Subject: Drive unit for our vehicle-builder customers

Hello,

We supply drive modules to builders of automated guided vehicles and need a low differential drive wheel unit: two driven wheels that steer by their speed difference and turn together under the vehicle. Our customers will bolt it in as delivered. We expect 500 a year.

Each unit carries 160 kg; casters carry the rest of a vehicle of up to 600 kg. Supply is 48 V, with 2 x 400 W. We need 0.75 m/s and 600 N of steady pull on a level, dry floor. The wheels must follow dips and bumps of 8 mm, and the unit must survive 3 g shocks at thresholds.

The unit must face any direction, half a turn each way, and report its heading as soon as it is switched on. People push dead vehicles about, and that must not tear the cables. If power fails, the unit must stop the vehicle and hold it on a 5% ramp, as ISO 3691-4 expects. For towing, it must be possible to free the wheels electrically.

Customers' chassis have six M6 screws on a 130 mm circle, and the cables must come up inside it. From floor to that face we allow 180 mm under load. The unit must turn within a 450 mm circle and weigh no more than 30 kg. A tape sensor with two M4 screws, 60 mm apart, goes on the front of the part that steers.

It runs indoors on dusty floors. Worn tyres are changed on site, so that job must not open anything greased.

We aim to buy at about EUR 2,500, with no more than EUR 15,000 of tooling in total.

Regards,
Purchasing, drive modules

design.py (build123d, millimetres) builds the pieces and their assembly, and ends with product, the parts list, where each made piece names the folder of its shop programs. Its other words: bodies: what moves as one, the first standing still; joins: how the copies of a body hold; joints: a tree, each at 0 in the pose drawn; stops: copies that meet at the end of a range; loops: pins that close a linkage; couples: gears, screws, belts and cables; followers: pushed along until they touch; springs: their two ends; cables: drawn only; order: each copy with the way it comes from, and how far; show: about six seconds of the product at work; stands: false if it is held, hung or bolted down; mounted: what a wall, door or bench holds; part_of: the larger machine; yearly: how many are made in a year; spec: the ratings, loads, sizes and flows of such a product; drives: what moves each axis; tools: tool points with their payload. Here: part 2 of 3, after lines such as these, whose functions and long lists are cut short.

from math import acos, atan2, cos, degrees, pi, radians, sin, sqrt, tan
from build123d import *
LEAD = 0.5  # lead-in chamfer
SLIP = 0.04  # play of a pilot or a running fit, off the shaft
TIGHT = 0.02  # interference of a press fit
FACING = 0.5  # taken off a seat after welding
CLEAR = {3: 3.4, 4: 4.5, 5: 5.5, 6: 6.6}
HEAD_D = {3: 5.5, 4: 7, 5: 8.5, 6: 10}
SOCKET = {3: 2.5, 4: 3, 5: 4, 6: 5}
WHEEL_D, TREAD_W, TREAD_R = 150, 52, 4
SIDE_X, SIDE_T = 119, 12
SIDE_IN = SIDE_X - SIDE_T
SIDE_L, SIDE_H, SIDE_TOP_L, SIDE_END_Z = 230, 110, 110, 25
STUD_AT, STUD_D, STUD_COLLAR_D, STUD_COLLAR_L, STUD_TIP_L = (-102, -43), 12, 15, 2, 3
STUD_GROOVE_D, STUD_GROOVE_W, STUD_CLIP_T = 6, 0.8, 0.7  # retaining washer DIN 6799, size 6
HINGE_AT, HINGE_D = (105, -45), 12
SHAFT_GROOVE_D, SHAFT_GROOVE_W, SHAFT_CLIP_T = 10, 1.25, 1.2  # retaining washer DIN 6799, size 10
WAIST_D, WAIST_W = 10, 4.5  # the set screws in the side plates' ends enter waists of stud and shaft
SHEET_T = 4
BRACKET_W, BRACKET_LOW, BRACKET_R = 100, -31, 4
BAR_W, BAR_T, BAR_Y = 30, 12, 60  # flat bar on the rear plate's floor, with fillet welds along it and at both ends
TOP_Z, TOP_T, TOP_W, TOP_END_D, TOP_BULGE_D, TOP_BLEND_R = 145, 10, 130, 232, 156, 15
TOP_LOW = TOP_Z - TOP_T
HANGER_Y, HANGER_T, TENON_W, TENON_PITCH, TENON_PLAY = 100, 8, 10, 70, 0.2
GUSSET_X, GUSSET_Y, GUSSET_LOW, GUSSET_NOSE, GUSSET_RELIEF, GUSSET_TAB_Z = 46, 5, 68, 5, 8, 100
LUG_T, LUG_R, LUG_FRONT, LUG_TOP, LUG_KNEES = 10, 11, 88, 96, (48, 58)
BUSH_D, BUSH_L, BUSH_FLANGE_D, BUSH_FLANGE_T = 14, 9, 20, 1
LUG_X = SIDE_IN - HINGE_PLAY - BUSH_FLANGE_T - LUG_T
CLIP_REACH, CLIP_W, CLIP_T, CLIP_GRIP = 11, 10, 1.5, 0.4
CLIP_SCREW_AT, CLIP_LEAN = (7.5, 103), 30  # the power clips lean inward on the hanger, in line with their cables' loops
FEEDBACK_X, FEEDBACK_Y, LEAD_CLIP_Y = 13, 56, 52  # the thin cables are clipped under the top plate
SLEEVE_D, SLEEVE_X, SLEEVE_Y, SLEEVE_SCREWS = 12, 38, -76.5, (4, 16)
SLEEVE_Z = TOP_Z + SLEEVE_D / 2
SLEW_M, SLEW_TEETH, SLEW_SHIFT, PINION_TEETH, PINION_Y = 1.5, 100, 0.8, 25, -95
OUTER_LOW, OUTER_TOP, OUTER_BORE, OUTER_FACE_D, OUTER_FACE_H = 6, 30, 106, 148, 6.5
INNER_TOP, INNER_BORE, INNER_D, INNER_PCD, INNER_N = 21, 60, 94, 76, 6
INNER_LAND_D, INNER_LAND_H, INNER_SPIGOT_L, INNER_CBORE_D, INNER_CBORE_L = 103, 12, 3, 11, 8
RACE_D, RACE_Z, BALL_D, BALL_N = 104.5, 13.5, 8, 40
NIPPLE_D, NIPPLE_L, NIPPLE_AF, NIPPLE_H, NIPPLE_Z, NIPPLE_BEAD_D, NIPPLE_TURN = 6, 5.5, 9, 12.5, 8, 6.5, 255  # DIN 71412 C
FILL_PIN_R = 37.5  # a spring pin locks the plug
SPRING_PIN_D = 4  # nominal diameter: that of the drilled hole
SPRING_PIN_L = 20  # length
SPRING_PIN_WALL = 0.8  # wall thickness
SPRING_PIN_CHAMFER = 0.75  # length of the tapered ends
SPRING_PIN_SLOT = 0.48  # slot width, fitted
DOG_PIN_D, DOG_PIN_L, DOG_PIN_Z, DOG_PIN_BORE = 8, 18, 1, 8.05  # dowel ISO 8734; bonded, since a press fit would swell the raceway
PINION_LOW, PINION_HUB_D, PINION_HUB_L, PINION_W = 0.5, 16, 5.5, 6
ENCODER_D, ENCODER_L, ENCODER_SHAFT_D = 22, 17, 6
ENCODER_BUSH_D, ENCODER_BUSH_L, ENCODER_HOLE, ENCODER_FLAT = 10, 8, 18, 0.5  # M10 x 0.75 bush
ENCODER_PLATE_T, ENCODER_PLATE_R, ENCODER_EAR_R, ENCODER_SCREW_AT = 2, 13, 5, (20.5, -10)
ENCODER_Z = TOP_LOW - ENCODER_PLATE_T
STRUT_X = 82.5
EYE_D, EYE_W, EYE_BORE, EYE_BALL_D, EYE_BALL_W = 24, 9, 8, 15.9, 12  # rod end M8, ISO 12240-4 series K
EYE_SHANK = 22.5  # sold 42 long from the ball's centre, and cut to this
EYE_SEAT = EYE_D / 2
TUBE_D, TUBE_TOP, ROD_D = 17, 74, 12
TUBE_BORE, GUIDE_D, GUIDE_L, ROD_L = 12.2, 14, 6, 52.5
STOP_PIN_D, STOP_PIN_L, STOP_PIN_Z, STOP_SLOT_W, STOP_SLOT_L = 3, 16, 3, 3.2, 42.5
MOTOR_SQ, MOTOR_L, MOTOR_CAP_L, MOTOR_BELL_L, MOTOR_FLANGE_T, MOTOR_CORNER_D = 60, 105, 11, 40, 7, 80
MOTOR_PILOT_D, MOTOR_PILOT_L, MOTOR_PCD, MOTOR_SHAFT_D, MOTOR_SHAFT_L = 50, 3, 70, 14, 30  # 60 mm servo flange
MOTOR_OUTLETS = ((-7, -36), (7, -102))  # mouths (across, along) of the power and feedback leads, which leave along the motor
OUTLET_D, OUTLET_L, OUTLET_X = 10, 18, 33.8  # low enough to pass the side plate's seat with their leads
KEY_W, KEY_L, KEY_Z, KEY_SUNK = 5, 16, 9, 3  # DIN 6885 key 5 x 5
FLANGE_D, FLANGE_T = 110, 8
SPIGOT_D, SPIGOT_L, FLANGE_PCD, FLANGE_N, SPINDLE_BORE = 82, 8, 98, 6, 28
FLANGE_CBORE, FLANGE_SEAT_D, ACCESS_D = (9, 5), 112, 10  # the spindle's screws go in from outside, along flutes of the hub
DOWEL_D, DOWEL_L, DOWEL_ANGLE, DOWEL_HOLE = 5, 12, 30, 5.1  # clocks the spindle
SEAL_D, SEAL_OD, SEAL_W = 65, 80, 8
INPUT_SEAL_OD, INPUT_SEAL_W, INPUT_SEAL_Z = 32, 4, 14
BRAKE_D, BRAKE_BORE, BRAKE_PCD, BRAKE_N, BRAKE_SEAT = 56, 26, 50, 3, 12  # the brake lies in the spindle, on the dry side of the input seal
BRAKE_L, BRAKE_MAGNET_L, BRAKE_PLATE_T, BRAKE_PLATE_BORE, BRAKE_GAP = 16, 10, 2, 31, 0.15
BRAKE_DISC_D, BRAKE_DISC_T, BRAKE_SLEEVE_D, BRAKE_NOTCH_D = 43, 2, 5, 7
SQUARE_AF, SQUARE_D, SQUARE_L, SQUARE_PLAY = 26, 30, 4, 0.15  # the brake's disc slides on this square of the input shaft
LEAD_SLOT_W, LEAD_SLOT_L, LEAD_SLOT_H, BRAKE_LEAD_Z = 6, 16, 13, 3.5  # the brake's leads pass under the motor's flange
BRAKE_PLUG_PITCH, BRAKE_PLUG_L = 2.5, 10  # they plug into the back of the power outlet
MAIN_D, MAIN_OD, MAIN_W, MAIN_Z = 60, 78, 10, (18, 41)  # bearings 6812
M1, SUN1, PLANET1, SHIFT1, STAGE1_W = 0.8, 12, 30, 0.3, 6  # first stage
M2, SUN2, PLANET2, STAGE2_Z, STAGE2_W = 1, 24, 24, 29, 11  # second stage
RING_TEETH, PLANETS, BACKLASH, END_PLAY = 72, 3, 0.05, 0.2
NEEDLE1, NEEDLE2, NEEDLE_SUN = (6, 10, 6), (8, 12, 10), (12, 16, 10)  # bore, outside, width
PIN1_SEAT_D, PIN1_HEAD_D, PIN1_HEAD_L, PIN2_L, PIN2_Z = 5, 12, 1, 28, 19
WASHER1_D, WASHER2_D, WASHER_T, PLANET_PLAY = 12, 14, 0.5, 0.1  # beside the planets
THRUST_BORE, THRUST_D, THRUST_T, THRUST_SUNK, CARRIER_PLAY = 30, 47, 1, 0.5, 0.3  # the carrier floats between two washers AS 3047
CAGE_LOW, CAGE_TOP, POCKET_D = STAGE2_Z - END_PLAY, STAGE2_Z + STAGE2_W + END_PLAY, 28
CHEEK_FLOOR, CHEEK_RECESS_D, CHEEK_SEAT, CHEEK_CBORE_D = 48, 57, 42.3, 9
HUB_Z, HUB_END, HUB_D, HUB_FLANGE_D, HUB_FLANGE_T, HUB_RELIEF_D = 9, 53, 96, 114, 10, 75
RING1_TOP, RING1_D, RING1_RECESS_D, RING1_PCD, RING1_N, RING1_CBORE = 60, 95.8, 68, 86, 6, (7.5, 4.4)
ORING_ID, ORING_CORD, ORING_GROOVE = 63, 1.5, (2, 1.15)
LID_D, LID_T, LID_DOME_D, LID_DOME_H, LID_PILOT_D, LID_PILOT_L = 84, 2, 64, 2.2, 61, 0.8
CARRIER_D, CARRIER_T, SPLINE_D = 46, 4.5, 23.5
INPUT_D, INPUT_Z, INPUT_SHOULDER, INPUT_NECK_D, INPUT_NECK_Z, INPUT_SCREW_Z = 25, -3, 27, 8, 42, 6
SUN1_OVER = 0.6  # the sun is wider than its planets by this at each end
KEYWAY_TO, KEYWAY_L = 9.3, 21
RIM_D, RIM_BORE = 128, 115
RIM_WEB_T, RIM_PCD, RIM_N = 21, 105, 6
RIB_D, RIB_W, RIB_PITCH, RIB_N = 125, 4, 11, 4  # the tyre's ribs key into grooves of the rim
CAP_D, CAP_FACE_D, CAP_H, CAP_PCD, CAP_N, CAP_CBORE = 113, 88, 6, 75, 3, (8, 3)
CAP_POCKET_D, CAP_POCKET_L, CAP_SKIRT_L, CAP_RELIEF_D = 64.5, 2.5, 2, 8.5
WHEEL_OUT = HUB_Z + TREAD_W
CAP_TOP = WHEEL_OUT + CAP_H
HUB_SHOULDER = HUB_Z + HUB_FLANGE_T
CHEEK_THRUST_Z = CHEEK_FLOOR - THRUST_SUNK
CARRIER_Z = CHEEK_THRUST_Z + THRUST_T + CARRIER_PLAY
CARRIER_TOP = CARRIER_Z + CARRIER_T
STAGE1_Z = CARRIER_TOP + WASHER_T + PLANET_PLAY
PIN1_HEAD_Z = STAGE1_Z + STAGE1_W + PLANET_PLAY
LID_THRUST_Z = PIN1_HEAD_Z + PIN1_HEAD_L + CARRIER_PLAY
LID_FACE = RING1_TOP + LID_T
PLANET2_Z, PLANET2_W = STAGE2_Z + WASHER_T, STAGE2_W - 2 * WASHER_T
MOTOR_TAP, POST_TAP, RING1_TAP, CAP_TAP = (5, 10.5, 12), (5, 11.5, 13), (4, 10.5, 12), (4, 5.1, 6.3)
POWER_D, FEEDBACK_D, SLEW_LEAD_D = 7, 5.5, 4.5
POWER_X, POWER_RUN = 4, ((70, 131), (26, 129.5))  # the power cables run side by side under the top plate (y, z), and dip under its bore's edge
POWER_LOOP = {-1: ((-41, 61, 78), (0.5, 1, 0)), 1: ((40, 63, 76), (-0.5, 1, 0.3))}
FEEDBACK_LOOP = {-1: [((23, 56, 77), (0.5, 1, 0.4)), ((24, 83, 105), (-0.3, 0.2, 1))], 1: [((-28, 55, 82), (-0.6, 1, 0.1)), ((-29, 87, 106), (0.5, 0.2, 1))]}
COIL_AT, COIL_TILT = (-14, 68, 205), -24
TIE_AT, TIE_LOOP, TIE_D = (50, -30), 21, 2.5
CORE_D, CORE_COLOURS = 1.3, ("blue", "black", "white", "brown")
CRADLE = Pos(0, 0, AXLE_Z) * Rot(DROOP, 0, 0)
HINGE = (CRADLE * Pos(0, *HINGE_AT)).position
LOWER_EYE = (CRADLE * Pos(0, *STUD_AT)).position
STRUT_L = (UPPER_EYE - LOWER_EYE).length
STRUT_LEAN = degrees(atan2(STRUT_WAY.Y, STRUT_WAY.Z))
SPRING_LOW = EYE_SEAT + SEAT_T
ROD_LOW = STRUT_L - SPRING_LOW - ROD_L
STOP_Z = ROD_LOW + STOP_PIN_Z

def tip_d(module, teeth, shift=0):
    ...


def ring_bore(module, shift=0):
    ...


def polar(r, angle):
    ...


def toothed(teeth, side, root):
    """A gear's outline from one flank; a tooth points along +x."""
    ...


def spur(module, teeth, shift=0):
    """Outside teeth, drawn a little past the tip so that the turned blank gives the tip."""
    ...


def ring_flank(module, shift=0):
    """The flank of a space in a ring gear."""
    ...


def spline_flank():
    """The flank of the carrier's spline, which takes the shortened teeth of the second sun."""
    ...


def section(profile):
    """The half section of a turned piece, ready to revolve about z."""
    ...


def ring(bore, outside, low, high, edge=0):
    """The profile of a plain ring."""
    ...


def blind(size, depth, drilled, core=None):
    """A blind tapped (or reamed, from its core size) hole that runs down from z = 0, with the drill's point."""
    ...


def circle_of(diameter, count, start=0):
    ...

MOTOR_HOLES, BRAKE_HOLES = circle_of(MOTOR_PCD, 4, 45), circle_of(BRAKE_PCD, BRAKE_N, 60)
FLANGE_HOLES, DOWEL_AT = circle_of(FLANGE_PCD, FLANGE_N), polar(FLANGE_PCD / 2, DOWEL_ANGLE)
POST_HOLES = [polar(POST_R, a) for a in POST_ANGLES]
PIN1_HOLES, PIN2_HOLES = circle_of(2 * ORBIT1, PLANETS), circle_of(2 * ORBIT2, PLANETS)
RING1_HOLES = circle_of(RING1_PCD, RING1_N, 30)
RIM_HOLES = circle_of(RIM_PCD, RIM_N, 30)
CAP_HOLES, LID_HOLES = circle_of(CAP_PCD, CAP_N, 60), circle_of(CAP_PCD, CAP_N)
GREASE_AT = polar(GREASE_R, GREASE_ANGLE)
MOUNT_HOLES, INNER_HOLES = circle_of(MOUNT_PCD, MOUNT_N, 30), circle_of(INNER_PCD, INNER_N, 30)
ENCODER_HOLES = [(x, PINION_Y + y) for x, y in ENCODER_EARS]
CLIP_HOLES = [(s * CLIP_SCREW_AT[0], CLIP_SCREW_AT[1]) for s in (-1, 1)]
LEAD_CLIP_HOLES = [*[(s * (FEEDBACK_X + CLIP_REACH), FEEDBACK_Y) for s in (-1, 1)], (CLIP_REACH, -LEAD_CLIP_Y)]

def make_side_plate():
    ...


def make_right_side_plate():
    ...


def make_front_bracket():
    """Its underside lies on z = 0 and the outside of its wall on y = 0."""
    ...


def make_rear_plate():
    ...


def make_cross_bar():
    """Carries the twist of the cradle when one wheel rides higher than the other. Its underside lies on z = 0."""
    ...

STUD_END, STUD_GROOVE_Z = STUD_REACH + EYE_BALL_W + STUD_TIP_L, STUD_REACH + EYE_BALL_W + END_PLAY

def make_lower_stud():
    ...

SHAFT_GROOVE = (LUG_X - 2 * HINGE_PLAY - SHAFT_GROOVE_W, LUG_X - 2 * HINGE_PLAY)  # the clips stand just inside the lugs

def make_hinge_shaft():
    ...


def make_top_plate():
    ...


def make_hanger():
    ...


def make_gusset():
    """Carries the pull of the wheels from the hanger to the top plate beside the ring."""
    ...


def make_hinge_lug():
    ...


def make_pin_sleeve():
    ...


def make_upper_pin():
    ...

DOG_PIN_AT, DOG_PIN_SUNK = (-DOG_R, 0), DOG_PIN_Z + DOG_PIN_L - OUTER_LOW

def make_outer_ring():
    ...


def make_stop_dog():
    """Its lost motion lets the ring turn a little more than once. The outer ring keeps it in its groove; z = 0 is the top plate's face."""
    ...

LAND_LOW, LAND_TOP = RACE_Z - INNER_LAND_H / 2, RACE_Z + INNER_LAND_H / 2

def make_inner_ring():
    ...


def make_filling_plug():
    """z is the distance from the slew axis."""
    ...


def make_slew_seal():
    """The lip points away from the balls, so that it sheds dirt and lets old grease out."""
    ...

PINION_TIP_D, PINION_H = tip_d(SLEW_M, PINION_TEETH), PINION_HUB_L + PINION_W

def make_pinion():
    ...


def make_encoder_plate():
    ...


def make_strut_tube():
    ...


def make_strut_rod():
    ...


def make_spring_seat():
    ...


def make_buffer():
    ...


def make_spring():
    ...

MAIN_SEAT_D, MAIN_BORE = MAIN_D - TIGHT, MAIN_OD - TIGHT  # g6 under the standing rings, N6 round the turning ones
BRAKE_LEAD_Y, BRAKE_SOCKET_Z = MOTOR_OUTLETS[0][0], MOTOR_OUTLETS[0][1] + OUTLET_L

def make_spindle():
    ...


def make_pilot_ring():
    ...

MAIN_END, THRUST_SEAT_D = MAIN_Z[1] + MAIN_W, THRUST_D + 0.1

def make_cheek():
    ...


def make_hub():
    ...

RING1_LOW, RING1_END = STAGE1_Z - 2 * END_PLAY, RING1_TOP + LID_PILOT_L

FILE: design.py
FIRST_RING = [(RING1_RECESS_D, MAIN_END + END_PLAY), (MAIN_BORE - SLIP, MAIN_END + END_PLAY, LEAD), (MAIN_BORE - SLIP, HUB_END), (RING1_D, HUB_END, 0.3), (RING1_D, RING1_TOP, 0.3),
              (LID_PILOT_D - SLIP, RING1_TOP), (LID_PILOT_D - SLIP, RING1_END, 0.3), (ring_bore(M1, -SHIFT1), RING1_END), (ring_bore(M1, -SHIFT1), RING1_LOW), (RING1_RECESS_D, RING1_LOW)]
ORING_D = ORING_ID + ORING_CORD


def make_first_ring():
    with BuildPart() as gear:
        revolve(section(FIRST_RING), Axis.Z)
        spaces = ring_flank(M1, -SHIFT1)
        extrude(toothed(RING_TEETH, spaces, spaces[0][0]), RING1_END, mode=Mode.SUBTRACT)
        revolve(section(ring(ORING_D - ORING_GROOVE[0], ORING_D + ORING_GROOVE[0], RING1_TOP - ORING_GROOVE[1], RING1_TOP)), Axis.Z, mode=Mode.SUBTRACT)
        with Locations(*[(x, y, RING1_TOP) for x, y in RING1_HOLES]):
            CounterBoreHole(CLEAR[4] / 2, RING1_CBORE[0] / 2, RING1_CBORE[1])
        with Locations(*[(x, y, RING1_TOP) for x, y in CAP_HOLES + LID_HOLES]):
            add(blind(*CAP_TAP), mode=Mode.SUBTRACT)
        with Locations(*FLANGE_HOLES):
            Hole(ACCESS_D / 2)
    return gear.part


LID_TOP, LID_FLOOR, LID_CEILING = LID_FACE + LID_DOME_H, LID_THRUST_Z + THRUST_T, LID_THRUST_Z + THRUST_T - THRUST_SUNK
GEAR_LID = [(0, LID_FLOOR), (THRUST_SEAT_D, LID_FLOOR), (THRUST_SEAT_D, LID_CEILING), (LID_PILOT_D - 6, LID_CEILING), (LID_PILOT_D, RING1_END + END_PLAY), (LID_PILOT_D, RING1_TOP, 0.2),
            (LID_D, RING1_TOP, 0.3), (LID_D, LID_FACE, 0.3), (LID_DOME_D, LID_FACE), (LID_DOME_D, LID_TOP, LEAD), (0, LID_TOP)]


def make_gear_lid():
    """Keeps the reducer shut while cap and wheel are off."""
    with BuildPart() as lid:
        revolve(section(GEAR_LID), Axis.Z)
        with Locations(*CAP_HOLES, *LID_HOLES):
            Hole(CLEAR[4] / 2)
    return lid.part


SUN1_TIP_D, SUN1_Z, INPUT_END = tip_d(M1, SUN1, SHIFT1), STAGE1_Z - SUN1_OVER, STAGE1_Z + STAGE1_W + SUN1_OVER
INPUT_FLOOR = MOTOR_SHAFT_L - SPIGOT_L  # the bore's flat floor seats on the end of the motor's shaft
SQUARE_TOP = INPUT_Z + SQUARE_L
INPUT_SHAFT = [(MOTOR_SHAFT_D, INPUT_Z, LEAD), (SQUARE_D, INPUT_Z, 0.3), (SQUARE_D, SQUARE_TOP, 1), (INPUT_D, SQUARE_TOP),
               (INPUT_D, INPUT_SHOULDER - 2.5), (INPUT_D - 2, INPUT_SHOULDER), (NEEDLE_SUN[0] - TIGHT, INPUT_SHOULDER),
               (NEEDLE_SUN[0] - TIGHT, INPUT_NECK_Z - LEAD), (SUN1_TIP_D, INPUT_NECK_Z), (SUN1_TIP_D, INPUT_END, LEAD), (0, INPUT_END), (0, INPUT_FLOOR), (MOTOR_SHAFT_D, INPUT_FLOOR)]
KEYWAY_END = INPUT_Z + KEYWAY_L
KEYWAY_RELIEF_D, KEYWAY_RELIEF_END = 2 * KEYWAY_TO + 1, INPUT_FLOOR - 1


def make_input_shaft():
    with BuildPart() as shaft:
        revolve(section(INPUT_SHAFT), Axis.Z)
        with BuildSketch(Plane.XY.offset(INPUT_Z)):  # the brake's square
            Circle(SQUARE_D)
            Rectangle(SQUARE_AF, SQUARE_AF, mode=Mode.SUBTRACT)
        extrude(amount=SQUARE_L, mode=Mode.SUBTRACT)
        revolve(section(ring(INPUT_NECK_D, INPUT_D, INPUT_NECK_Z, SUN1_Z)), Axis.Z, mode=Mode.SUBTRACT)  # run-out for the hob
        with BuildSketch(Plane.XY.offset(SUN1_Z)):
            Circle(INPUT_D / 2)
            add(spur(M1, SUN1, SHIFT1), mode=Mode.SUBTRACT)
        extrude(amount=INPUT_END - SUN1_Z, mode=Mode.SUBTRACT)
        revolve(section(ring(0, KEYWAY_RELIEF_D, KEYWAY_END, KEYWAY_RELIEF_END)), Axis.Z, mode=Mode.SUBTRACT)  # chip room for the broach
        with Locations((0, 0, INPUT_Z)):
            Box(KEYWAY_TO, KEY_W, KEYWAY_L, align=(Align.MIN, Align.CENTER, Align.MIN), mode=Mode.SUBTRACT)
        with Locations(Location((-INPUT_D / 2, 0, INPUT_SCREW_Z), (0, -90, 0))):
            Hole(5 / 2, INPUT_D / 2)
    return shaft.part


FIRST_PLANET = ring(NEEDLE1[1] - TIGHT, tip_d(M1, PLANET1, -SHIFT1), 0, STAGE1_W, 0.3)
SECOND_PLANET = ring(NEEDLE2[1] - TIGHT, tip_d(M2, PLANET2), 0, PLANET2_W, 0.3)


def make_first_planet():
    with BuildPart() as planet:
        revolve(section(FIRST_PLANET), Axis.Z)
        extrude(spur(M1, PLANET1, -SHIFT1), STAGE1_W, mode=Mode.INTERSECT)
    return planet.part


def make_second_planet():
    with BuildPart() as planet:
        revolve(section(SECOND_PLANET), Axis.Z)
        extrude(spur(M2, PLANET2), PLANET2_W, mode=Mode.INTERSECT)
    return planet.part


SUN2_TOP = CARRIER_TOP - END_PLAY
SECOND_SUN = [(NEEDLE_SUN[1] - TIGHT, STAGE2_Z, 0.3), (tip_d(M2, SUN2), STAGE2_Z, LEAD), (tip_d(M2, SUN2), CARRIER_Z), (SPLINE_D, CARRIER_Z), (SPLINE_D, SUN2_TOP, 0.3), (NEEDLE_SUN[1] - TIGHT, SUN2_TOP, 0.3)]


def make_second_sun():
    with BuildPart() as sun:
        revolve(section(SECOND_SUN), Axis.Z)
        extrude(spur(M2, SUN2), CARRIER_TOP, mode=Mode.INTERSECT)
    return sun.part


SPLINE_BORE = 2 * spline_flank()[0][0]
CARRIER = ring(SPLINE_BORE - 0.1, CARRIER_D, CARRIER_Z, CARRIER_TOP, 0.3)


def make_carrier():
    with BuildPart() as carrier:
        revolve(section(CARRIER), Axis.Z)
        extrude(toothed(SUN2, spline_flank(), SPLINE_BORE / 2).rotate(Axis.Z, 180 / SUN2), CARRIER_TOP, mode=Mode.SUBTRACT)
        with Locations(*[(x, y, CARRIER_TOP) for x, y in PIN1_HOLES]):
            CounterSinkHole(PIN1_SEAT_D / 2, PIN1_SEAT_D / 2 + 0.2, counter_sink_angle=90)
    return carrier.part


PIN1_LOW, PIN1_TOP = CARRIER_Z + END_PLAY, PIN1_HEAD_Z + PIN1_HEAD_L
FIRST_PIN = [(0, PIN1_LOW), (PIN1_SEAT_D + TIGHT, PIN1_LOW, 0.3), (PIN1_SEAT_D + TIGHT, CARRIER_TOP), (NEEDLE1[0], CARRIER_TOP), (NEEDLE1[0], PIN1_HEAD_Z),
             (PIN1_HEAD_D, PIN1_HEAD_Z), (PIN1_HEAD_D, PIN1_TOP, 0.3), (0, PIN1_TOP)]


def make_first_pin():
    """Pressed into the carrier as far as its shoulder; its head keeps the planet on."""
    with BuildPart() as pin:
        revolve(section(FIRST_PIN), Axis.Z)
    return pin.part


WEB_TOP = HUB_SHOULDER + RIM_WEB_T
RIM = [(RIM_BORE, HUB_Z, LEAD), (RIM_D, HUB_Z), (RIM_D, WHEEL_OUT), (RIM_BORE, WHEEL_OUT, LEAD), (RIM_BORE, WEB_TOP), (HUB_D, WEB_TOP, LEAD), (HUB_D, HUB_SHOULDER, 1), (RIM_BORE, HUB_SHOULDER)]
TREAD_Z = HUB_Z + TREAD_W / 2
RIBS = [RIB_PITCH * (k - (RIB_N - 1) / 2) for k in range(RIB_N)]  # from the middle of the tread


def make_rim():
    with BuildPart() as rim:
        revolve(section(RIM), Axis.Z)
        for z in RIBS:
            revolve(section(ring(RIB_D, RIM_D, TREAD_Z + z - RIB_W / 2, TREAD_Z + z + RIB_W / 2)), Axis.Z, mode=Mode.SUBTRACT)
        with Locations(*RIM_HOLES):
            Hole(CLEAR[5] / 2)
    return rim.part


def make_tyre():
    with BuildPart() as tyre:
        Cylinder(WHEEL_D / 2, TREAD_W)
        fillet(tyre.edges().filter_by(GeomType.CIRCLE), TREAD_R)
        Hole(RIM_D / 2)
        for z in RIBS:
            revolve(section(ring(RIB_D, RIM_D, z - RIB_W / 2, z + RIB_W / 2)), Axis.Z)
    return tyre.part


CAP_FLOOR, CAP_LOW = LID_FACE + CAP_POCKET_L, RING1_TOP - CAP_SKIRT_L
HUB_CAP = [(0, CAP_FLOOR), (CAP_POCKET_D, CAP_FLOOR), (CAP_POCKET_D, LID_FACE), (HUB_D, LID_FACE), (HUB_D, CAP_LOW, LEAD), (CAP_D, CAP_LOW, LEAD), (CAP_D, WHEEL_OUT), (CAP_FACE_D, CAP_TOP), (0, CAP_TOP)]


def make_hub_cap():
    with BuildPart() as cap:
        revolve(section(HUB_CAP), Axis.Z)
        with Locations(*[(x, y, CAP_TOP) for x, y in CAP_HOLES]):
            CounterBoreHole(CLEAR[4] / 2, CAP_CBORE[0] / 2, CAP_CBORE[1])
        with Locations(*[(x, y, LID_FACE) for x, y in LID_HOLES]):  # the heads of the lid's screws clock the cap
            Hole(CAP_RELIEF_D / 2, CAP_POCKET_L)
    return cap.part


# ================================================================ bought parts
def make_motor_case():
    with BuildPart() as case:
        with BuildSketch():
            Rectangle(MOTOR_SQ, MOTOR_SQ)
            Circle(MOTOR_CORNER_D / 2, mode=Mode.INTERSECT)
            with Locations(*MOTOR_HOLES):
                Circle(CLEAR[5] / 2, mode=Mode.SUBTRACT)
        extrude(amount=-MOTOR_FLANGE_T)
        with BuildSketch(Plane.XY.offset(-MOTOR_FLANGE_T)):  # the corners are fluted for the screws
            Rectangle(MOTOR_SQ, MOTOR_SQ)
            with Locations(*circle_of(MOTOR_CORNER_D, 4, 45)):
                RectangleRounded(18, 18, 5, mode=Mode.SUBTRACT)
        extrude(amount=MOTOR_FLANGE_T - MOTOR_L)
        with BuildSketch(Plane.XY.offset(-MOTOR_FLANGE_T)):  # ribs of the stator housing
            with PolarLocations(MOTOR_SQ / 2, 4), GridLocations(0, 7, 1, 4):
                Rectangle(1.6, 2)
        extrude(amount=MOTOR_FLANGE_T + MOTOR_BELL_L + MOTOR_CAP_L - MOTOR_L, mode=Mode.SUBTRACT)
        for z in (MOTOR_CAP_L, MOTOR_CAP_L + MOTOR_BELL_L):  # seams of end shield and encoder cap
            with BuildSketch(Plane.XY.offset(z - MOTOR_L)):
                Rectangle(MOTOR_CORNER_D, MOTOR_CORNER_D)
                Rectangle(MOTOR_SQ - 1.6, MOTOR_SQ - 1.6, mode=Mode.SUBTRACT)
            extrude(amount=0.6, mode=Mode.SUBTRACT)
        with Locations(*[(OUTLET_X, y, z) for y, z in MOTOR_OUTLETS]):
            Cylinder(OUTLET_D / 2, OUTLET_L, align=(Align.CENTER, Align.CENTER, Align.MIN))
            Box(OUTLET_D / 2, OUTLET_D + 2, OUTLET_L, align=(Align.MAX, Align.CENTER, Align.MIN))
        with BuildSketch(Plane.XY.offset(BRAKE_SOCKET_Z)), Locations((OUTLET_X, BRAKE_LEAD_Y)):  # socket of the power lead's two brake cores
            Rectangle(BRAKE_PLUG_PITCH + 1.4, 2 * BRAKE_PLUG_PITCH + 1.4)
            Rectangle(BRAKE_PLUG_PITCH - 0.2, 2 * BRAKE_PLUG_PITCH - 0.2, mode=Mode.SUBTRACT)
        extrude(amount=BRAKE_PLUG_L / 2)
        Cylinder((MOTOR_PILOT_D - SLIP) / 2, MOTOR_PILOT_L, align=(Align.CENTER, Align.CENTER, Align.MIN))
        Hole(MOTOR_SHAFT_D / 2 + TIGHT, MOTOR_SHAFT_L)
    return case.part

def make_motor_shaft():
    with BuildPart() as shaft:
        revolve(section(ring(0, MOTOR_SHAFT_D - TIGHT, END_PLAY - MOTOR_SHAFT_L, MOTOR_SHAFT_L, LEAD)), Axis.Z)
        with BuildSketch(Plane.YZ.offset(MOTOR_SHAFT_D / 2 - KEY_SUNK)):
            with Locations((0, KEY_Z + KEY_L / 2)):
                SlotOverall(KEY_L, KEY_W, rotation=90)
        extrude(amount=KEY_W, mode=Mode.SUBTRACT)
    return shaft.part


BRAKE_END, BRAKE_POLE = BRAKE_SEAT - BRAKE_L, BRAKE_SEAT - BRAKE_MAGNET_L
BRAKE_DISC_Z = BRAKE_END + BRAKE_PLATE_T


def make_brake_body():
    """Magnet, armature and end plate. Without current the springs clamp the disc between the last two."""
    with BuildPart() as body:
        revolve(section(ring(BRAKE_BORE, BRAKE_D - 2 * SLIP, BRAKE_POLE, BRAKE_SEAT, LEAD)), Axis.Z)
        for low, high in ((BRAKE_END, BRAKE_DISC_Z), (BRAKE_DISC_Z + BRAKE_DISC_T, BRAKE_POLE - BRAKE_GAP)):
            revolve(section(ring(BRAKE_PLATE_BORE, BRAKE_D - LEAD, low, high)), Axis.Z)
        with Locations((0, 0, BRAKE_END)), PolarLocations(BRAKE_PCD / 2 - LEAD, BRAKE_N):
            Cylinder(BRAKE_SLEEVE_D / 2, BRAKE_POLE - BRAKE_END, align=(Align.CENTER, Align.CENTER, Align.MIN))
        with Locations(*[Location((x, y, BRAKE_END), (180, 0, 0)) for x, y in BRAKE_HOLES]):  # the screws' heads bear on the magnet
            CounterBoreHole(CLEAR[3] / 2, BRAKE_NOTCH_D / 2, BRAKE_POLE - BRAKE_END)
    return body.part


def make_brake_disc():
    with BuildPart() as disc:
        with BuildSketch(Plane.XY.offset(BRAKE_DISC_Z)):
            Circle(BRAKE_DISC_D / 2)
        extrude(amount=BRAKE_DISC_T)
        with BuildSketch(Plane.XY.offset(BRAKE_DISC_Z)):
            Rectangle(SQUARE_AF + SQUARE_PLAY, SQUARE_AF + SQUARE_PLAY)
            Circle(BRAKE_PLATE_BORE / 2, mode=Mode.INTERSECT)
        extrude(amount=BRAKE_DISC_T, mode=Mode.SUBTRACT)
        chamfer(disc.faces().sort_by(Axis.Z)[0].inner_wires()[0].edges(), 0.3)
    return disc.part


def make_key():
    with BuildPart() as key:
        with BuildSketch(Plane.YZ):
            SlotOverall(KEY_L, KEY_W, rotation=90)
        extrude(amount=KEY_W)
    return key.part


MAIN_BALL_D, MAIN_BALL_N, MAIN_PITCH_D = 4.5, 28, (MAIN_D + MAIN_OD) / 2


def make_bearing_ring(bore, outside):
    with BuildPart() as race_ring:
        revolve(section(ring(bore, outside, 0, MAIN_W, 0.4)), Axis.Z)
        with Locations((0, 0, MAIN_W / 2)):
            Torus(MAIN_PITCH_D / 2, 0.52 * MAIN_BALL_D, mode=Mode.SUBTRACT)
    return race_ring.part


def make_bearing_balls():
    with BuildPart() as balls:
        revolve(section(ring(MAIN_PITCH_D - 1.6, MAIN_PITCH_D + 1.6, 4, 7.7)), Axis.Z)
        with Locations((0, 0, MAIN_W / 2)), PolarLocations(MAIN_PITCH_D / 2, MAIN_BALL_N):
            Sphere(MAIN_BALL_D / 2)
    return balls.part


def make_needle_cup(bore, outside, width):
    with BuildPart() as cup:
        revolve(section([(bore + 0.6, 0), (outside, 0, 0.3), (outside, width, 0.3), (bore + 0.6, width), (bore + 0.6, width - 0.5), (outside - 1, width - 0.5), (outside - 1, 0.5), (bore + 0.6, 0.5)]), Axis.Z)
    return cup.part


def make_needles(bore, outside, width):
    needle = (outside - bore) / 2 - 0.5
    with BuildPart() as needles:
        revolve(section(ring(bore + 0.6 * needle, bore + 1.5 * needle, 0.6, width - 0.6)), Axis.Z)
        with Locations((0, 0, width / 2)), PolarLocations((bore + needle) / 2, 3 * bore // 2 + 3):
            Cylinder(needle / 2 - 0.01, width - 2.2)
    return needles.part


def make_lip_seal(shaft, outside, width):
    wall = (outside - shaft) / 2
    shape = [(0.3, 0), (0.93, 0), (1, 0.1), (1, 1), (0.76, 1), (0.72, 0.28), (0.34, 0.28), (0.3, 0.5), (0.42, 0.66), (0.36, 0.92), (0.23, 0.92), (0, 0.7), (0.2, 0.28)]
    with BuildPart() as seal:
        revolve(section([(shaft + 2 * a * wall, b * width) for a, b in shape]), Axis.Z)
    return seal.part


def make_grease_nipple():
    """The thread points to -z and the head to +x."""
    foot = NIPPLE_AF / 2
    head = [(0, 0), (6, 0), (6, foot), (4.9, foot + 1.4), (4.9, foot + 2.8), (NIPPLE_BEAD_D, foot + 3.8), (NIPPLE_BEAD_D, foot + 4.9), (3.2, foot + 7.5), (0, foot + 7.5)]
    head_section = Pos(0, 0, NIPPLE_Z) * Rot(0, 90, 0) * section(head)
    with BuildPart() as nipple:
        revolve(section([(2.5, -NIPPLE_L), (NIPPLE_D, -NIPPLE_L, 0.6), (NIPPLE_D, 0), (2.5, 0)]), Axis.Z)
        with BuildSketch():
            RegularPolygon(foot, 6, major_radius=False, rotation=30)
        extrude(amount=NIPPLE_H)
        revolve(head_section, Axis((0, 0, NIPPLE_Z), (1, 0, 0)))
    return nipple.part


def make_o_ring():
    with BuildPart() as o_ring:
        Torus(ORING_D / 2, ORING_CORD / 2)
    return o_ring.part


def make_plain(bore, outside, length, edge=0):
    """A dowel, washer or wrapped bush."""
    with BuildPart() as plain:
        revolve(section(ring(bore, outside, 0, length, edge)), Axis.Z)
    return plain.part


def make_spring_pin_pin():
    with BuildPart() as pin:
        with Locations((0, 0, -SPRING_PIN_L / 2)):
            Cylinder(SPRING_PIN_D / 2, SPRING_PIN_L)
            chamfer(pin.edges().filter_by(GeomType.CIRCLE), SPRING_PIN_CHAMFER, 0.5 * SPRING_PIN_WALL)
            Cylinder(SPRING_PIN_D / 2 - SPRING_PIN_WALL, SPRING_PIN_L, mode=Mode.SUBTRACT)
        with Locations((0, -SPRING_PIN_D / 2, -SPRING_PIN_L / 2)):
            Box(SPRING_PIN_SLOT, SPRING_PIN_D, SPRING_PIN_L, mode=Mode.SUBTRACT)
    return pin.part


def make_flanged_bush():
    with BuildPart() as bush:
        revolve(section([(HINGE_D, BUSH_FLANGE_T - BUSH_L), (BUSH_D + TIGHT, BUSH_FLANGE_T - BUSH_L, LEAD), (BUSH_D + TIGHT, 0), (BUSH_FLANGE_D, 0), (BUSH_FLANGE_D, BUSH_FLANGE_T), (HINGE_D, BUSH_FLANGE_T, 0.3)]), Axis.Z)
    return bush.part


def make_ball():
    with BuildPart() as ball:
        Sphere(BALL_D / 2)
    return ball.part


def make_rod_end():
    """The bore runs along x and the shank along +z."""
    with BuildPart() as body:
        Cylinder(EYE_D / 2, EYE_W, rotation=(0, 90, 0))
        fillet(body.edges().filter_by(GeomType.CIRCLE), 1.4)
        revolve(section([(0, EYE_BALL_D / 2), (EYE_W - 0.2, EYE_BALL_D / 2), (EYE_W - 0.2, EYE_SEAT), (8, EYE_SEAT), (8, EYE_SHANK, 0.8), (0, EYE_SHANK)]), Axis.Z)
        with Locations((-EYE_W / 2, 0, 0), (EYE_W / 2, 0, 0)):  # the race lies below the eye's faces
            Cylinder(0.38 * EYE_D, 0.9, rotation=(0, 90, 0), mode=Mode.SUBTRACT)
        Sphere(EYE_BALL_D / 2 + 0.03, rotation=(0, 90, 0), mode=Mode.SUBTRACT)
    return body.part


def make_rod_end_ball():
    with BuildPart() as ball:
        Sphere(EYE_BALL_D / 2)
        Box(EYE_D, EYE_D, EYE_BALL_W, mode=Mode.INTERSECT)
        Hole(EYE_BORE / 2)
    return ball.part


def make_encoder_case():
    with BuildPart() as case:
        revolve(section([(0, -ENCODER_L), (ENCODER_D, -ENCODER_L, 1), (ENCODER_D, 0), (ENCODER_BUSH_D, 0), (ENCODER_BUSH_D, ENCODER_BUSH_L, LEAD), (0, ENCODER_BUSH_L)]), Axis.Z)
        Hole(ENCODER_SHAFT_D / 2 + TIGHT, ENCODER_BUSH_L)
        with Locations(Location((0, ENCODER_D / 2 - 1, -ENCODER_L / 2 - 2), (-90, 0, 0))):
            Cylinder(3.5, 5, align=(Align.CENTER, Align.CENTER, Align.MIN))
    return case.part


def make_encoder_shaft():
    top = TOP_Z + PINION_LOW + PINION_H - ENCODER_Z - LEAD
    with BuildPart() as shaft:
        revolve(section(ring(0, ENCODER_SHAFT_D - TIGHT, END_PLAY - ENCODER_BUSH_L, top, 0.3)), Axis.Z)
        with Locations((ENCODER_SHAFT_D / 2 - ENCODER_FLAT, 0, top)):
            Box(2, ENCODER_SHAFT_D, PINION_H, align=(Align.MIN, Align.CENTER, Align.MAX), mode=Mode.SUBTRACT)
    return shaft.part


def make_nut(thread, across, height):
    with BuildPart() as nut:
        with BuildSketch():
            RegularPolygon(across / 2, 6, major_radius=False)
        extrude(amount=height)
        revolve(section(ring(0, 1.16 * across, 0, height, 0.08 * across)), Axis.Z, mode=Mode.INTERSECT)
        Hole(thread / 2)
    return nut.part


def make_e_clip(groove, thickness):
    with BuildPart() as clip:
        with BuildSketch():
            Circle(groove)
            Circle(groove / 2, mode=Mode.SUBTRACT)
            Rectangle(2 * groove, 0.87 * groove, align=(Align.MIN, Align.CENTER), mode=Mode.SUBTRACT)
        extrude(amount=thickness)
    return clip.part


def make_cap_screw(d, length):
    with BuildPart() as screw:
        revolve(section([(0, -length), (d, -length, 0.12 * d), (d, 0), (HEAD_D[d], 0), (HEAD_D[d], d, 0.1 * d), (0, d)]), Axis.Z)
        with BuildSketch(Plane.XY.offset(d)):
            RegularPolygon(SOCKET[d] / 2, 6, major_radius=False)
        extrude(amount=-0.55 * d, mode=Mode.SUBTRACT)
    return screw.part


def make_button_screw(d, length):
    head, height = 0.95 * d, 0.55 * d
    with BuildPart() as screw:
        with BuildSketch(Plane.XZ):
            with BuildLine():
                Polyline((0.4 * d, height), (0, height), (0, -length), (0.38 * d, -length), (d / 2, 0.12 * d - length), (d / 2, 0), (head, 0), (head, 0.09 * d))
                RadiusArc((head, 0.09 * d), (0.4 * d, height), -d)
            make_face()
        revolve(axis=Axis.Z)
        with BuildSketch(Plane.XY.offset(height)):
            RegularPolygon((d + 1) / 4, 6, major_radius=False)
        extrude(amount=-0.35 * d, mode=Mode.SUBTRACT)
    return screw.part


def make_set_screw(d, length):
    with BuildPart() as screw:
        revolve(section([(0, -length), (d, -length, 0.12 * d), (d, 0), (0, 0)]), Axis.Z)
        with BuildSketch():
            RegularPolygon(d / 4, 6, major_radius=False)
        extrude(amount=-0.4 * d, mode=Mode.SUBTRACT)
    return screw.part


def make_cable_clip(cable):
    """Its foot lies on z = 0 with the screw at the origin; the cable runs along x."""
    loop = cable / 2 + CLIP_T
    with BuildPart() as clip:
        with BuildSketch(Plane.YZ):
            with Locations((-CLIP_W / 2, 0)):
                Rectangle(CLIP_W / 2 + CLIP_REACH, 2 * CLIP_T, align=(Align.MIN, Align.MIN))
            with Locations((CLIP_REACH, loop)):
                Circle(loop - CLIP_GRIP / 2)
                Circle((cable - CLIP_GRIP) / 2, mode=Mode.SUBTRACT)
        extrude(amount=CLIP_W / 2, both=True)
        Hole(CLEAR[4] / 2)
    return clip.part


def make_plug(columns, rows, pitch, length):
    """A latched wire plug; the cable enters at the origin and the contacts face +z."""
    width, height = columns * pitch + 1.4, rows * pitch + 1.4
    with BuildPart() as plug:
        Box(width, height, length / 2, align=(Align.CENTER, Align.CENTER, Align.MIN))
        with BuildSketch(Plane.XY.offset(length / 2)):
            with GridLocations(pitch, pitch, columns, rows):
                RectangleRounded(pitch - 0.6, pitch - 0.6, 0.6)
                Circle(pitch / 4, mode=Mode.SUBTRACT)
        extrude(amount=length / 2)
        with Locations((0, height / 2, length / 4)):
            Box(pitch, 2.5, length / 5, align=(Align.CENTER, Align.MIN, Align.MIN))
        with Locations((0, height / 2 + 1.5, length / 8)):
            Box(pitch, 1.2, 0.7 * length, align=(Align.CENTER, Align.MIN, Align.MIN))
    return plug.part


# ================================================================ places
SIDES = (-1, 1)


def facing(at, way, x_dir=None):
    return Plane(at, x_dir=x_dir, z_dir=way).location


DRIVE = {s: CRADLE * facing((s * SIDE_X, 0, 0), (s, 0, 0), (0, 1, 0)) for s in SIDES}
STRUT = {s: Pos(LOWER_EYE + Vector(s * STRUT_X, 0, 0)) * Rot(-STRUT_LEAN, 0, 0) for s in SIDES}
SLEEVE = {s: facing((s * SLEEVE_X, SLEEVE_Y, SLEEVE_Z), (s, 0, 0), (0, 0, 1)) for s in SIDES}
STUD = {s: CRADLE * facing((s * SIDE_IN, *STUD_AT), (-s, 0, 0), (0, 1, 0)) for s in SIDES}
CLIP = [facing((x, HANGER_Y - HANGER_T / 2, z), (0, -1, 0), (0, 0, -s)) * Rot(0, 0, s * CLIP_LEAN) for s, (x, z) in zip(SIDES, CLIP_HOLES)]
LEAD_CLIP = [facing((x, y, TOP_LOW), (0, 0, -1), (0, -x, 0)) for x, y in LEAD_CLIP_HOLES]
TOP, ENCODER, FLIP = Pos(0, 0, TOP_Z), Pos(0, PINION_Y, ENCODER_Z), Rot(180, 0, 0)
PINION_PLACE = TOP * Pos(0, PINION_Y, PINION_LOW) * Rot(0, 0, -90)
INPUT = {s: DRIVE[s] * Rot(0, 0, 180 / SUN1) for s in SIDES}
BRAKE_PLUG = {s: DRIVE[s] * facing((OUTLET_X, BRAKE_LEAD_Y, BRAKE_SOCKET_Z + BRAKE_PLUG_L - SPIGOT_L), (0, 0, -1), (0, 1, 0)) for s in SIDES}


def on_drives(holes, z, turn=Location()):
    return [DRIVE[s] * Pos(x, y, z) * turn for s in SIDES for x, y in holes]


def in_drives(z=0):
    return on_drives([(0, 0)], z)


def end_screw(side, way, at, length):
    """A set screw in the front (way -1) or rear end of a side plate, with its tip on a waist."""
    return CRADLE * facing((side * (SIDE_IN + SIDE_T / 2), at[0] + way * (WAIST_D / 2 + length), at[1]), (0, way, 0))


def in_struts(z, turn=Location()):
    return [STRUT[s] * Pos(0, 0, z) * turn for s in SIDES]


# ---------------------------------------------------------------- the harness: down to the motors, and coiled on the ring
COIL = Pos(*COIL_AT) * Rot(0, COIL_TILT, 0)
LEAD_END = facing((52, 86, 223), (0.8, 0.55, 0))
# Each motor cable's strand in the coil (radius, level, drift of both a turn, turns), the point where it has left the coil, and its plug
LEFT_POWER = ((54.5, -10, (-1, 7), 2.875), ((10, 34, 231), (4, 10, 2)), facing((-8, 96, 237), (-5, 3, 5)))
RIGHT_POWER = ((46.5, -14, (0, 7), 3), ((19, 70, 234), (-2, 6, -1)), facing((-15, 95, 212), (-10, 2, -1)))
LEFT_FEEDBACK = ((40.5, -16, (0, 5.5), 4.125), ((9, 88, 215), (-3, 1, -4)), facing((-42, 66, 211), (-4, -1, 2), (1, -4, 0)))
RIGHT_FEEDBACK = ((59, 2, (-1, 5.5), 2.875), ((4, 40, 229), (1, 8, -3)), facing((-12, 66, 225), (-8, 5, 4)))


def way_point(body, place, at, way):
    """A point of a cable and its direction, given in the frame `place`."""
    start, ahead = (place * Pos(*at)).position, (place * Pos(Vector(at) + Vector(way).normalized())).position
    return [body, [round(v, 2) for v in start], [round(v, 3) for v in ahead - start]]


def coil(radius, level, drift, turns):
    """Turns of the coil, anticlockwise from its front right."""
    steps = round(turns * 8)
    return [way_point("mount", COIL, (*polar(radius + drift[0] * k / 8, 45 * k - 45), level + drift[1] * k / 8), (*polar(1, 45 * k + 45), 0)) for k in range(steps + 1)]


def motor_lead(side, outlet):
    across, along = MOTOR_OUTLETS[outlet]
    return way_point("cradle", DRIVE[side], (OUTLET_X, across, along - SPIGOT_L), (0, 0, -1))


def brake_core(side, pole):
    """From the magnet's rim along the spindle's slot to the plug."""
    across = pole * BRAKE_PLUG_PITCH / 2
    y = BRAKE_LEAD_Y + across
    rim = sqrt((BRAKE_D / 2 - SLIP) ** 2 - y ** 2)
    return [way_point("cradle", DRIVE[side], (rim, y, BRAKE_LEAD_Z), (1, 0, 0)), way_point("cradle", DRIVE[side], (OUTLET_X, y, BRAKE_LEAD_Z + rim - OUTLET_X), (0, 0, -1)),
            way_point("cradle", BRAKE_PLUG[side], (across, 0, 0), (0, 0, 1))]


def free_end(strand, bend, plug):
    return [*coil(*strand), way_point("mount", Location(), *bend), way_point("mount", plug, (0, 0, 0), (0, 0, 1))]


def through_clip(place, cable, way):
    return [way_point("top", place, (s * way * CLIP_W / 2, CLIP_REACH, cable / 2 + CLIP_T), (way, 0, 0)) for s in (-1, 1)]


def on_top(*points):
    return [way_point("top", Location(), *point) for point in points]


def power_cable(side, end):
    """Back between cross bar and gusset, slantwise up the hanger and forward along the middle to the bore."""
    run = [((side * POWER_X, y, z), (0, -1, 0)) for y, z in POWER_RUN]
    return [motor_lead(side, 0), way_point("cradle", Location(), *POWER_LOOP[side]), *through_clip(CLIP[SIDES.index(side)], POWER_D, -side),
            *on_top(*run, ((side * POWER_X, -1, 160), (0, 0, 1))), *free_end(*end)]


def feedback_cable(side, end):
    """Across the middle, past the other motor's lead, and up outside the power cable to the far clip."""
    far, (low, high) = -side, FEEDBACK_LOOP[side]
    return [motor_lead(side, 1), way_point("cradle", Location(), *low), *on_top(high), *through_clip(LEAD_CLIP[SIDES.index(far)], FEEDBACK_D, far),
            *on_top(((far * FEEDBACK_X, 24, 132), (0, -1, 0.2)), ((far * FEEDBACK_X, 3, 162), (0, 0, 1))), *free_end(*end)]


def slew_lead(strand):
    outlet = ((0, PINION_Y + ENCODER_D / 2 + 4, ENCODER_Z - ENCODER_L / 2 - 2), (0, 1, 0))
    return [*on_top(outlet), *through_clip(LEAD_CLIP[2], SLEW_LEAD_D, -1), *on_top(((0, -33, 132), (0, 1, 0.15)), ((-2, -12, 160), (0, 0.1, 1))),
            *coil(*strand), way_point("mount", LEAD_END, (0, 0, 0), (0, 0, 1))]


def cable_tie():
    place = COIL * Rot(0, 0, TIE_AT[1]) * Pos(TIE_AT[0], 0, 0) * Rot(90, 0, 0)
    return [way_point("mount", place, (*polar(TIE_LOOP, a), 0), (*polar(1, a + 90), 0)) for a in range(0, 361, 60)]


def open_core(k):
    x, y = circle_of(2, len(CORE_COLOURS))[k]
    return [way_point("mount", LEAD_END, (x, y, 0), (0, 0, 1)), way_point("mount", LEAD_END, (5 * x, 5 * y, 16), (x, y, 2))]


if __name__ == "__main__":
    gusset, lower_stud, hinge_lug, pin_sleeve, upper_pin = make_gusset(), make_lower_stud(), make_hinge_lug(), make_pin_sleeve(), make_upper_pin()
    ball, slew_seal, flanged_bush = make_ball(), make_slew_seal(), make_flanged_bush()
    power_clip, feedback_clip = make_cable_clip(POWER_D), make_cable_clip(FEEDBACK_D)
    strut_tube, strut_rod, spring_seat, spring, buffer = make_strut_tube(), make_strut_rod(), make_spring_seat(), make_spring(), make_buffer()
    rod_end, rod_end_ball = make_rod_end(), make_rod_end_ball()
    stud_clip, shaft_clip = make_e_clip(STUD_GROOVE_D, STUD_CLIP_T), make_e_clip(SHAFT_GROOVE_D, SHAFT_CLIP_T)
    guide_bush, stop_pin = make_plain(ROD_D, GUIDE_D + TIGHT, GUIDE_L, 0.2), make_plain(0, STOP_PIN_D, STOP_PIN_L, 0.3)
    spindle, cheek, hub, first_ring, input_shaft = make_spindle(), make_cheek(), make_hub(), make_first_ring(), make_input_shaft()
    first_planet, second_planet, second_sun, carrier = make_first_planet(), make_second_planet(), make_second_sun(), make_carrier()
    rim, tyre, hub_cap, gear_lid, o_ring = make_rim(), make_tyre(), make_hub_cap(), make_gear_lid(), make_o_ring()
    lip_seal, input_seal = make_lip_seal(SEAL_D, SEAL_OD, SEAL_W), make_lip_seal(INPUT_D, INPUT_SEAL_OD, INPUT_SEAL_W)
    motor_case, motor_shaft, key = make_motor_case(), make_motor_shaft(), make_key()
    brake_body, brake_disc, pilot_ring = make_brake_body(), make_brake_disc(), make_pilot_ring()
    bearing_inner, bearing_outer, bearing_balls = make_bearing_ring(MAIN_D, MAIN_PITCH_D - 2.7), make_bearing_ring(MAIN_PITCH_D + 2.7, MAIN_OD), make_bearing_balls()
    first_cup, second_cup, sun_cup = (make_needle_cup(*size) for size in (NEEDLE1, NEEDLE2, NEEDLE_SUN))
    first_needles, second_needles, sun_needles = (make_needles(*size) for size in (NEEDLE1, NEEDLE2, NEEDLE_SUN))
    first_pin, second_pin, dowel = make_first_pin(), make_plain(0, NEEDLE2[0], PIN2_L, LEAD), make_plain(0, DOWEL_D, DOWEL_L, LEAD)
    thrust_washer = make_plain(THRUST_BORE, THRUST_D, THRUST_T)
    first_washer, second_washer = (make_plain(bore + SLIP, outside, WASHER_T) for bore, outside in ((NEEDLE1[0], WASHER1_D), (NEEDLE2[0], WASHER2_D)))
    m3x16, m4x12, m5x12, m5x16, m5x30, m6x12, m6x20 = (make_cap_screw(*size) for size in ((3, 16), (4, 12), (5, 12), (5, 16), (5, 30), (6, 12), (6, 20)))
    button_m3x10, button_m4x6, button_m4x8, button_m4x10 = (make_button_screw(*size) for size in ((3, 10), (4, 6), (4, 8), (4, 10)))
    set_m3x4, set_m4x5, set_m4x8, set_m5x5 = (make_set_screw(*size) for size in ((3, 4), (4, 5), (4, 8), (5, 5)))
    power_plug, feedback_plug, brake_plug = make_plug(3, 2, 6.35, 24), make_plug(5, 3, 4.2, 20), make_plug(2, 1, BRAKE_PLUG_PITCH, BRAKE_PLUG_L)

    assembly = Compound(children=[
        TOP * make_outer_ring(),  # Outer ring-1
        TOP * Pos(*DOG_PIN_AT, DOG_PIN_Z) * make_plain(0, DOG_PIN_D, DOG_PIN_L, LEAD),  # Slew stop pin-1
        TOP * make_stop_dog(),  # Stop dog-1
        *[TOP * Pos(*MOUNT_HOLES[k], OUTER_TOP) * m6x12 for k in (3, 5)],  # Mounting screw
        *[TOP * Pos(x, y, RACE_Z) * ball for x, y in circle_of(RACE_D, BALL_N, 180)],  # Slew ball
        TOP * make_inner_ring(),  # Inner ring-1
        TOP * facing((0, 0, RACE_Z), (-1, 0, 0), (0, 0, 1)) * make_filling_plug(),  # Filling plug-1
        TOP * Pos(-FILL_PIN_R, 0, LEAD + SPRING_PIN_L) * make_spring_pin_pin(),  # Plug pin-1
        *[TOP * place * slew_seal for place in (Pos(0, 0, LAND_LOW) * FLIP, Pos(0, 0, LAND_TOP))],  # Slew seal
        Pos(*GREASE_AT, TOP_LOW) * Rot(0, 0, NIPPLE_TURN) * FLIP * make_grease_nipple(),  # Grease nipple-1
        *[TOP * Pos(x, y, INNER_TOP - INNER_CBORE_L) * m6x20 for x, y in INNER_HOLES],  # Inner ring screw
        Pos(0, 0, TOP_LOW) * make_top_plate(),  # Top plate-1
        Pos(0, HANGER_Y + HANGER_T / 2, 0) * Rot(90, 0, 0) * make_hanger(),  # Hanger-1
        *[facing((s * GUSSET_X - HANGER_T / 2, 0, 0), (1, 0, 0), (0, 1, 0)) * gusset for s in SIDES],  # Gusset
        *[facing((x, 0, 0), (1, 0, 0), (0, 1, 0)) * hinge_lug for x in (-LUG_X - LUG_T, LUG_X)],  # Hinge lug
        *[facing((s * (LUG_X + LUG_T), HINGE.Y, HINGE.Z), (s, 0, 0)) * flanged_bush for s in SIDES],  # Hinge bush
        *[SLEEVE[s] * pin_sleeve for s in SIDES],  # Pin sleeve
        *[SLEEVE[s] * upper_pin for s in SIDES],  # Upper pin
        *[SLEEVE[s] * facing((SLEEVE_D / 2, 0, z), (1, 0, 0)) * set_m3x4 for s in SIDES for z in SLEEVE_SCREWS],  # Pin set screw
        *[place * power_clip for place in CLIP],  # Power clip
        *[place * feedback_clip for place in LEAD_CLIP[:2]],  # Feedback clip
        LEAD_CLIP[2] * make_cable_clip(SLEW_LEAD_D),  # Slew lead clip-1
        *[place * Pos(0, 0, 2 * CLIP_T) * button_m4x10 for place in CLIP + LEAD_CLIP],  # Clip screw
        ENCODER * make_encoder_plate(),  # Encoder plate-1
        *[Pos(x, y, ENCODER_Z) * FLIP * button_m3x10 for x, y in ENCODER_HOLES],  # Encoder plate screw
        ENCODER * make_encoder_case(),  # Slew encoder case-1
        ENCODER * make_encoder_shaft(),  # Slew encoder shaft-1
        ENCODER * Pos(0, 0, ENCODER_PLATE_T) * make_nut(ENCODER_BUSH_D, 14, 2.5),  # Encoder nut-1
        PINION_PLACE * make_pinion(),  # Pinion-1
        PINION_PLACE * facing((0, ENCODER_SHAFT_D / 2 - ENCODER_FLAT + 5, PINION_HUB_L / 2), (0, 1, 0)) * make_set_screw(3, 5),  # Pinion set screw-1
        DRIVE[-1] * Pos(0, 0, -SIDE_T) * make_side_plate(),  # Side plate-1
        DRIVE[1] * Pos(0, 0, -SIDE_T) * make_right_side_plate(),  # Right side plate-1
        CRADLE * Pos(0, -SIDE_L / 2, BRACKET_LOW) * make_front_bracket(),  # Front bracket-1
        CRADLE * Pos(0, SIDE_L / 2, BRACKET_LOW) * Rot(0, 0, 180) * make_rear_plate(),  # Rear plate-1
        CRADLE * Pos(0, BAR_Y, BRACKET_LOW + SHEET_T) * make_cross_bar(),  # Cross bar-1
        *[STUD[s] * lower_stud for s in SIDES],  # Lower stud
        *[STUD[s] * Pos(0, 0, STUD_GROOVE_Z + STUD_GROOVE_W - STUD_CLIP_T) * stud_clip for s in SIDES],  # Stud clip
        *[end_screw(s, -1, STUD_AT, 8) * set_m4x8 for s in SIDES],  # Stud set screw
        facing(HINGE, (1, 0, 0)) * make_hinge_shaft(),  # Hinge shaft-1
        *[facing((s * SHAFT_GROOVE[0], HINGE.Y, HINGE.Z), (s, 0, 0), (0, 0, 1)) * shaft_clip for s in SIDES],  # Shaft clip
        *[end_screw(s, 1, HINGE_AT, 5) * set_m4x5 for s in SIDES],  # Shaft set screw
        *[place * rod_end for place in in_struts(0) + in_struts(STRUT_L, FLIP)],  # Rod end
        *[place * Rot(0, 90, 0) * rod_end_ball for place in in_struts(0) + in_struts(STRUT_L)],  # Rod end ball
        *[place * strut_tube for place in in_struts(0)],  # Strut tube
        *[place * guide_bush for place in in_struts(TUBE_TOP - GUIDE_L)],  # Guide bush
        *[place * strut_rod for place in in_struts(ROD_LOW)],  # Strut rod
        *[place * Pos(0, 0, -STOP_PIN_L / 2) * stop_pin for place in in_struts(STOP_Z, Rot(0, 90, 0))],  # Stop pin

        *[place * buffer for place in in_struts(STRUT_L - SPRING_LOW, FLIP)],  # Buffer
        *[place * spring_seat for place in in_struts(STRUT_L - EYE_SEAT, FLIP)],  # Spring seat
        *[place * spring for place in in_struts(SPRING_LOW)],  # Spring
        *[place * spindle for place in in_drives()],  # Spindle
        *[place * m5x16 for place in on_drives(FLANGE_HOLES, FLANGE_T - FLANGE_CBORE[1])],  # Spindle screw
        *[place * dowel for place in on_drives([DOWEL_AT], -FACING - DOWEL_L / 2)],  # Spindle dowel
        *[place * brake_body for place in in_drives()],  # Brake body
        *[INPUT[s] * brake_disc for s in SIDES],  # Brake disc
        *[place * m3x16 for place in on_drives(BRAKE_HOLES, BRAKE_POLE, FLIP)],  # Brake screw
        *[BRAKE_PLUG[s] * brake_plug for s in SIDES],  # Brake plug
        *[place * pilot_ring for place in in_drives(-SPIGOT_L)],  # Pilot ring
        *[place * motor_case for place in in_drives(-SPIGOT_L)],  # Motor case
        *[INPUT[s] * Pos(0, 0, -SPIGOT_L) * motor_shaft for s in SIDES],  # Motor shaft
        *[place * m5x16 for place in on_drives(MOTOR_HOLES, -SPIGOT_L - MOTOR_FLANGE_T, FLIP)],  # Motor screw
        *[INPUT[s] * Pos(MOTOR_SHAFT_D / 2 - KEY_SUNK, 0, KEY_Z + KEY_L / 2 - SPIGOT_L) * key for s in SIDES],  # Key
        *[INPUT[s] * input_shaft for s in SIDES],  # Input shaft
        *[INPUT[s] * facing((-(MOTOR_SHAFT_D - TIGHT) / 2 - 5, 0, INPUT_SCREW_Z), (-1, 0, 0)) * set_m5x5 for s in SIDES],  # Input set screw
        *[place * input_seal for place in in_drives(INPUT_SEAL_Z)],  # Input seal
        *[DRIVE[s] * Pos(0, 0, z) * thrust_washer for s in SIDES for z in (CHEEK_THRUST_Z, LID_THRUST_Z)],  # Thrust washer
        *[place * lip_seal for place in in_drives(HUB_Z)],  # Lip seal
        *[DRIVE[s] * Pos(0, 0, z) * bearing_inner for s in SIDES for z in MAIN_Z],  # Wheel bearing inner
        *[DRIVE[s] * Pos(0, 0, z) * bearing_balls for s in SIDES for z in MAIN_Z],  # Wheel bearing balls
        *[DRIVE[s] * Pos(0, 0, z) * bearing_outer for s in SIDES for z in MAIN_Z],  # Wheel bearing outer
        *[place * hub for place in in_drives()],  # Hub
        *[place * second_pin for place in on_drives(PIN2_HOLES, PIN2_Z)],  # Second pin
        *[place * second_planet for place in on_drives(PIN2_HOLES, PLANET2_Z)],  # Second planet
        *[DRIVE[s] * Pos(x, y, z) * second_washer for s in SIDES for z in (CAGE_LOW, CAGE_TOP - WASHER_T) for x, y in PIN2_HOLES],  # Second washer
        *[place * second_cup for place in on_drives(PIN2_HOLES, PLANET2_Z)],  # Second needle cup
        *[place * second_needles for place in on_drives(PIN2_HOLES, PLANET2_Z)],  # Second needles
        *[place * cheek for place in in_drives()],  # Cheek
        *[place * m5x12 for place in on_drives(POST_HOLES, CHEEK_SEAT)],  # Cheek screw
        *[place * Rot(0, 0, 180 / SUN2) * second_sun for place in in_drives()],  # Second sun
        *[place * sun_cup for place in in_drives(PLANET2_Z)],  # Sun needle cup
        *[place * sun_needles for place in in_drives(PLANET2_Z)],  # Sun needles
        *[place * carrier for place in in_drives()],  # Carrier
        *[place * first_pin for place in on_drives(PIN1_HOLES, 0)],  # First pin
        *[place * first_washer for place in on_drives(PIN1_HOLES, CARRIER_TOP)],  # First washer
        *[place * first_planet for place in on_drives(PIN1_HOLES, STAGE1_Z)],  # First planet
        *[place * first_cup for place in on_drives(PIN1_HOLES, STAGE1_Z)],  # First needle cup
        *[place * first_needles for place in on_drives(PIN1_HOLES, STAGE1_Z)],  # First needles
        *[place * first_ring for place in in_drives()],  # First ring gear
        *[place * m4x12 for place in on_drives(RING1_HOLES, RING1_TOP - RING1_CBORE[1])],  # Ring gear screw
        *[place * o_ring for place in in_drives(RING1_TOP - ORING_GROOVE[1] / 2)],  # O-ring
        *[place * gear_lid for place in in_drives()],  # Gear lid
        *[place * button_m4x6 for place in on_drives(LID_HOLES, LID_FACE)],  # Lid screw
        *[place * rim for place in in_drives()],  # Rim
        *[place * tyre for place in in_drives(TREAD_Z)],  # Tyre
        *[place * m5x30 for place in on_drives(RIM_HOLES, WEB_TOP)],  # Rim screw
        *[place * hub_cap for place in in_drives()],  # Hub cap
        *[place * button_m4x8 for place in on_drives(CAP_HOLES, CAP_TOP - CAP_CBORE[1])],  # Cap screw
        LEFT_POWER[-1] * power_plug,  # Left power plug-1
        RIGHT_POWER[-1] * power_plug,  # Right power plug-1
        *[end[-1] * feedback_plug for end in (LEFT_FEEDBACK, RIGHT_FEEDBACK)],  # Feedback plug
    ])
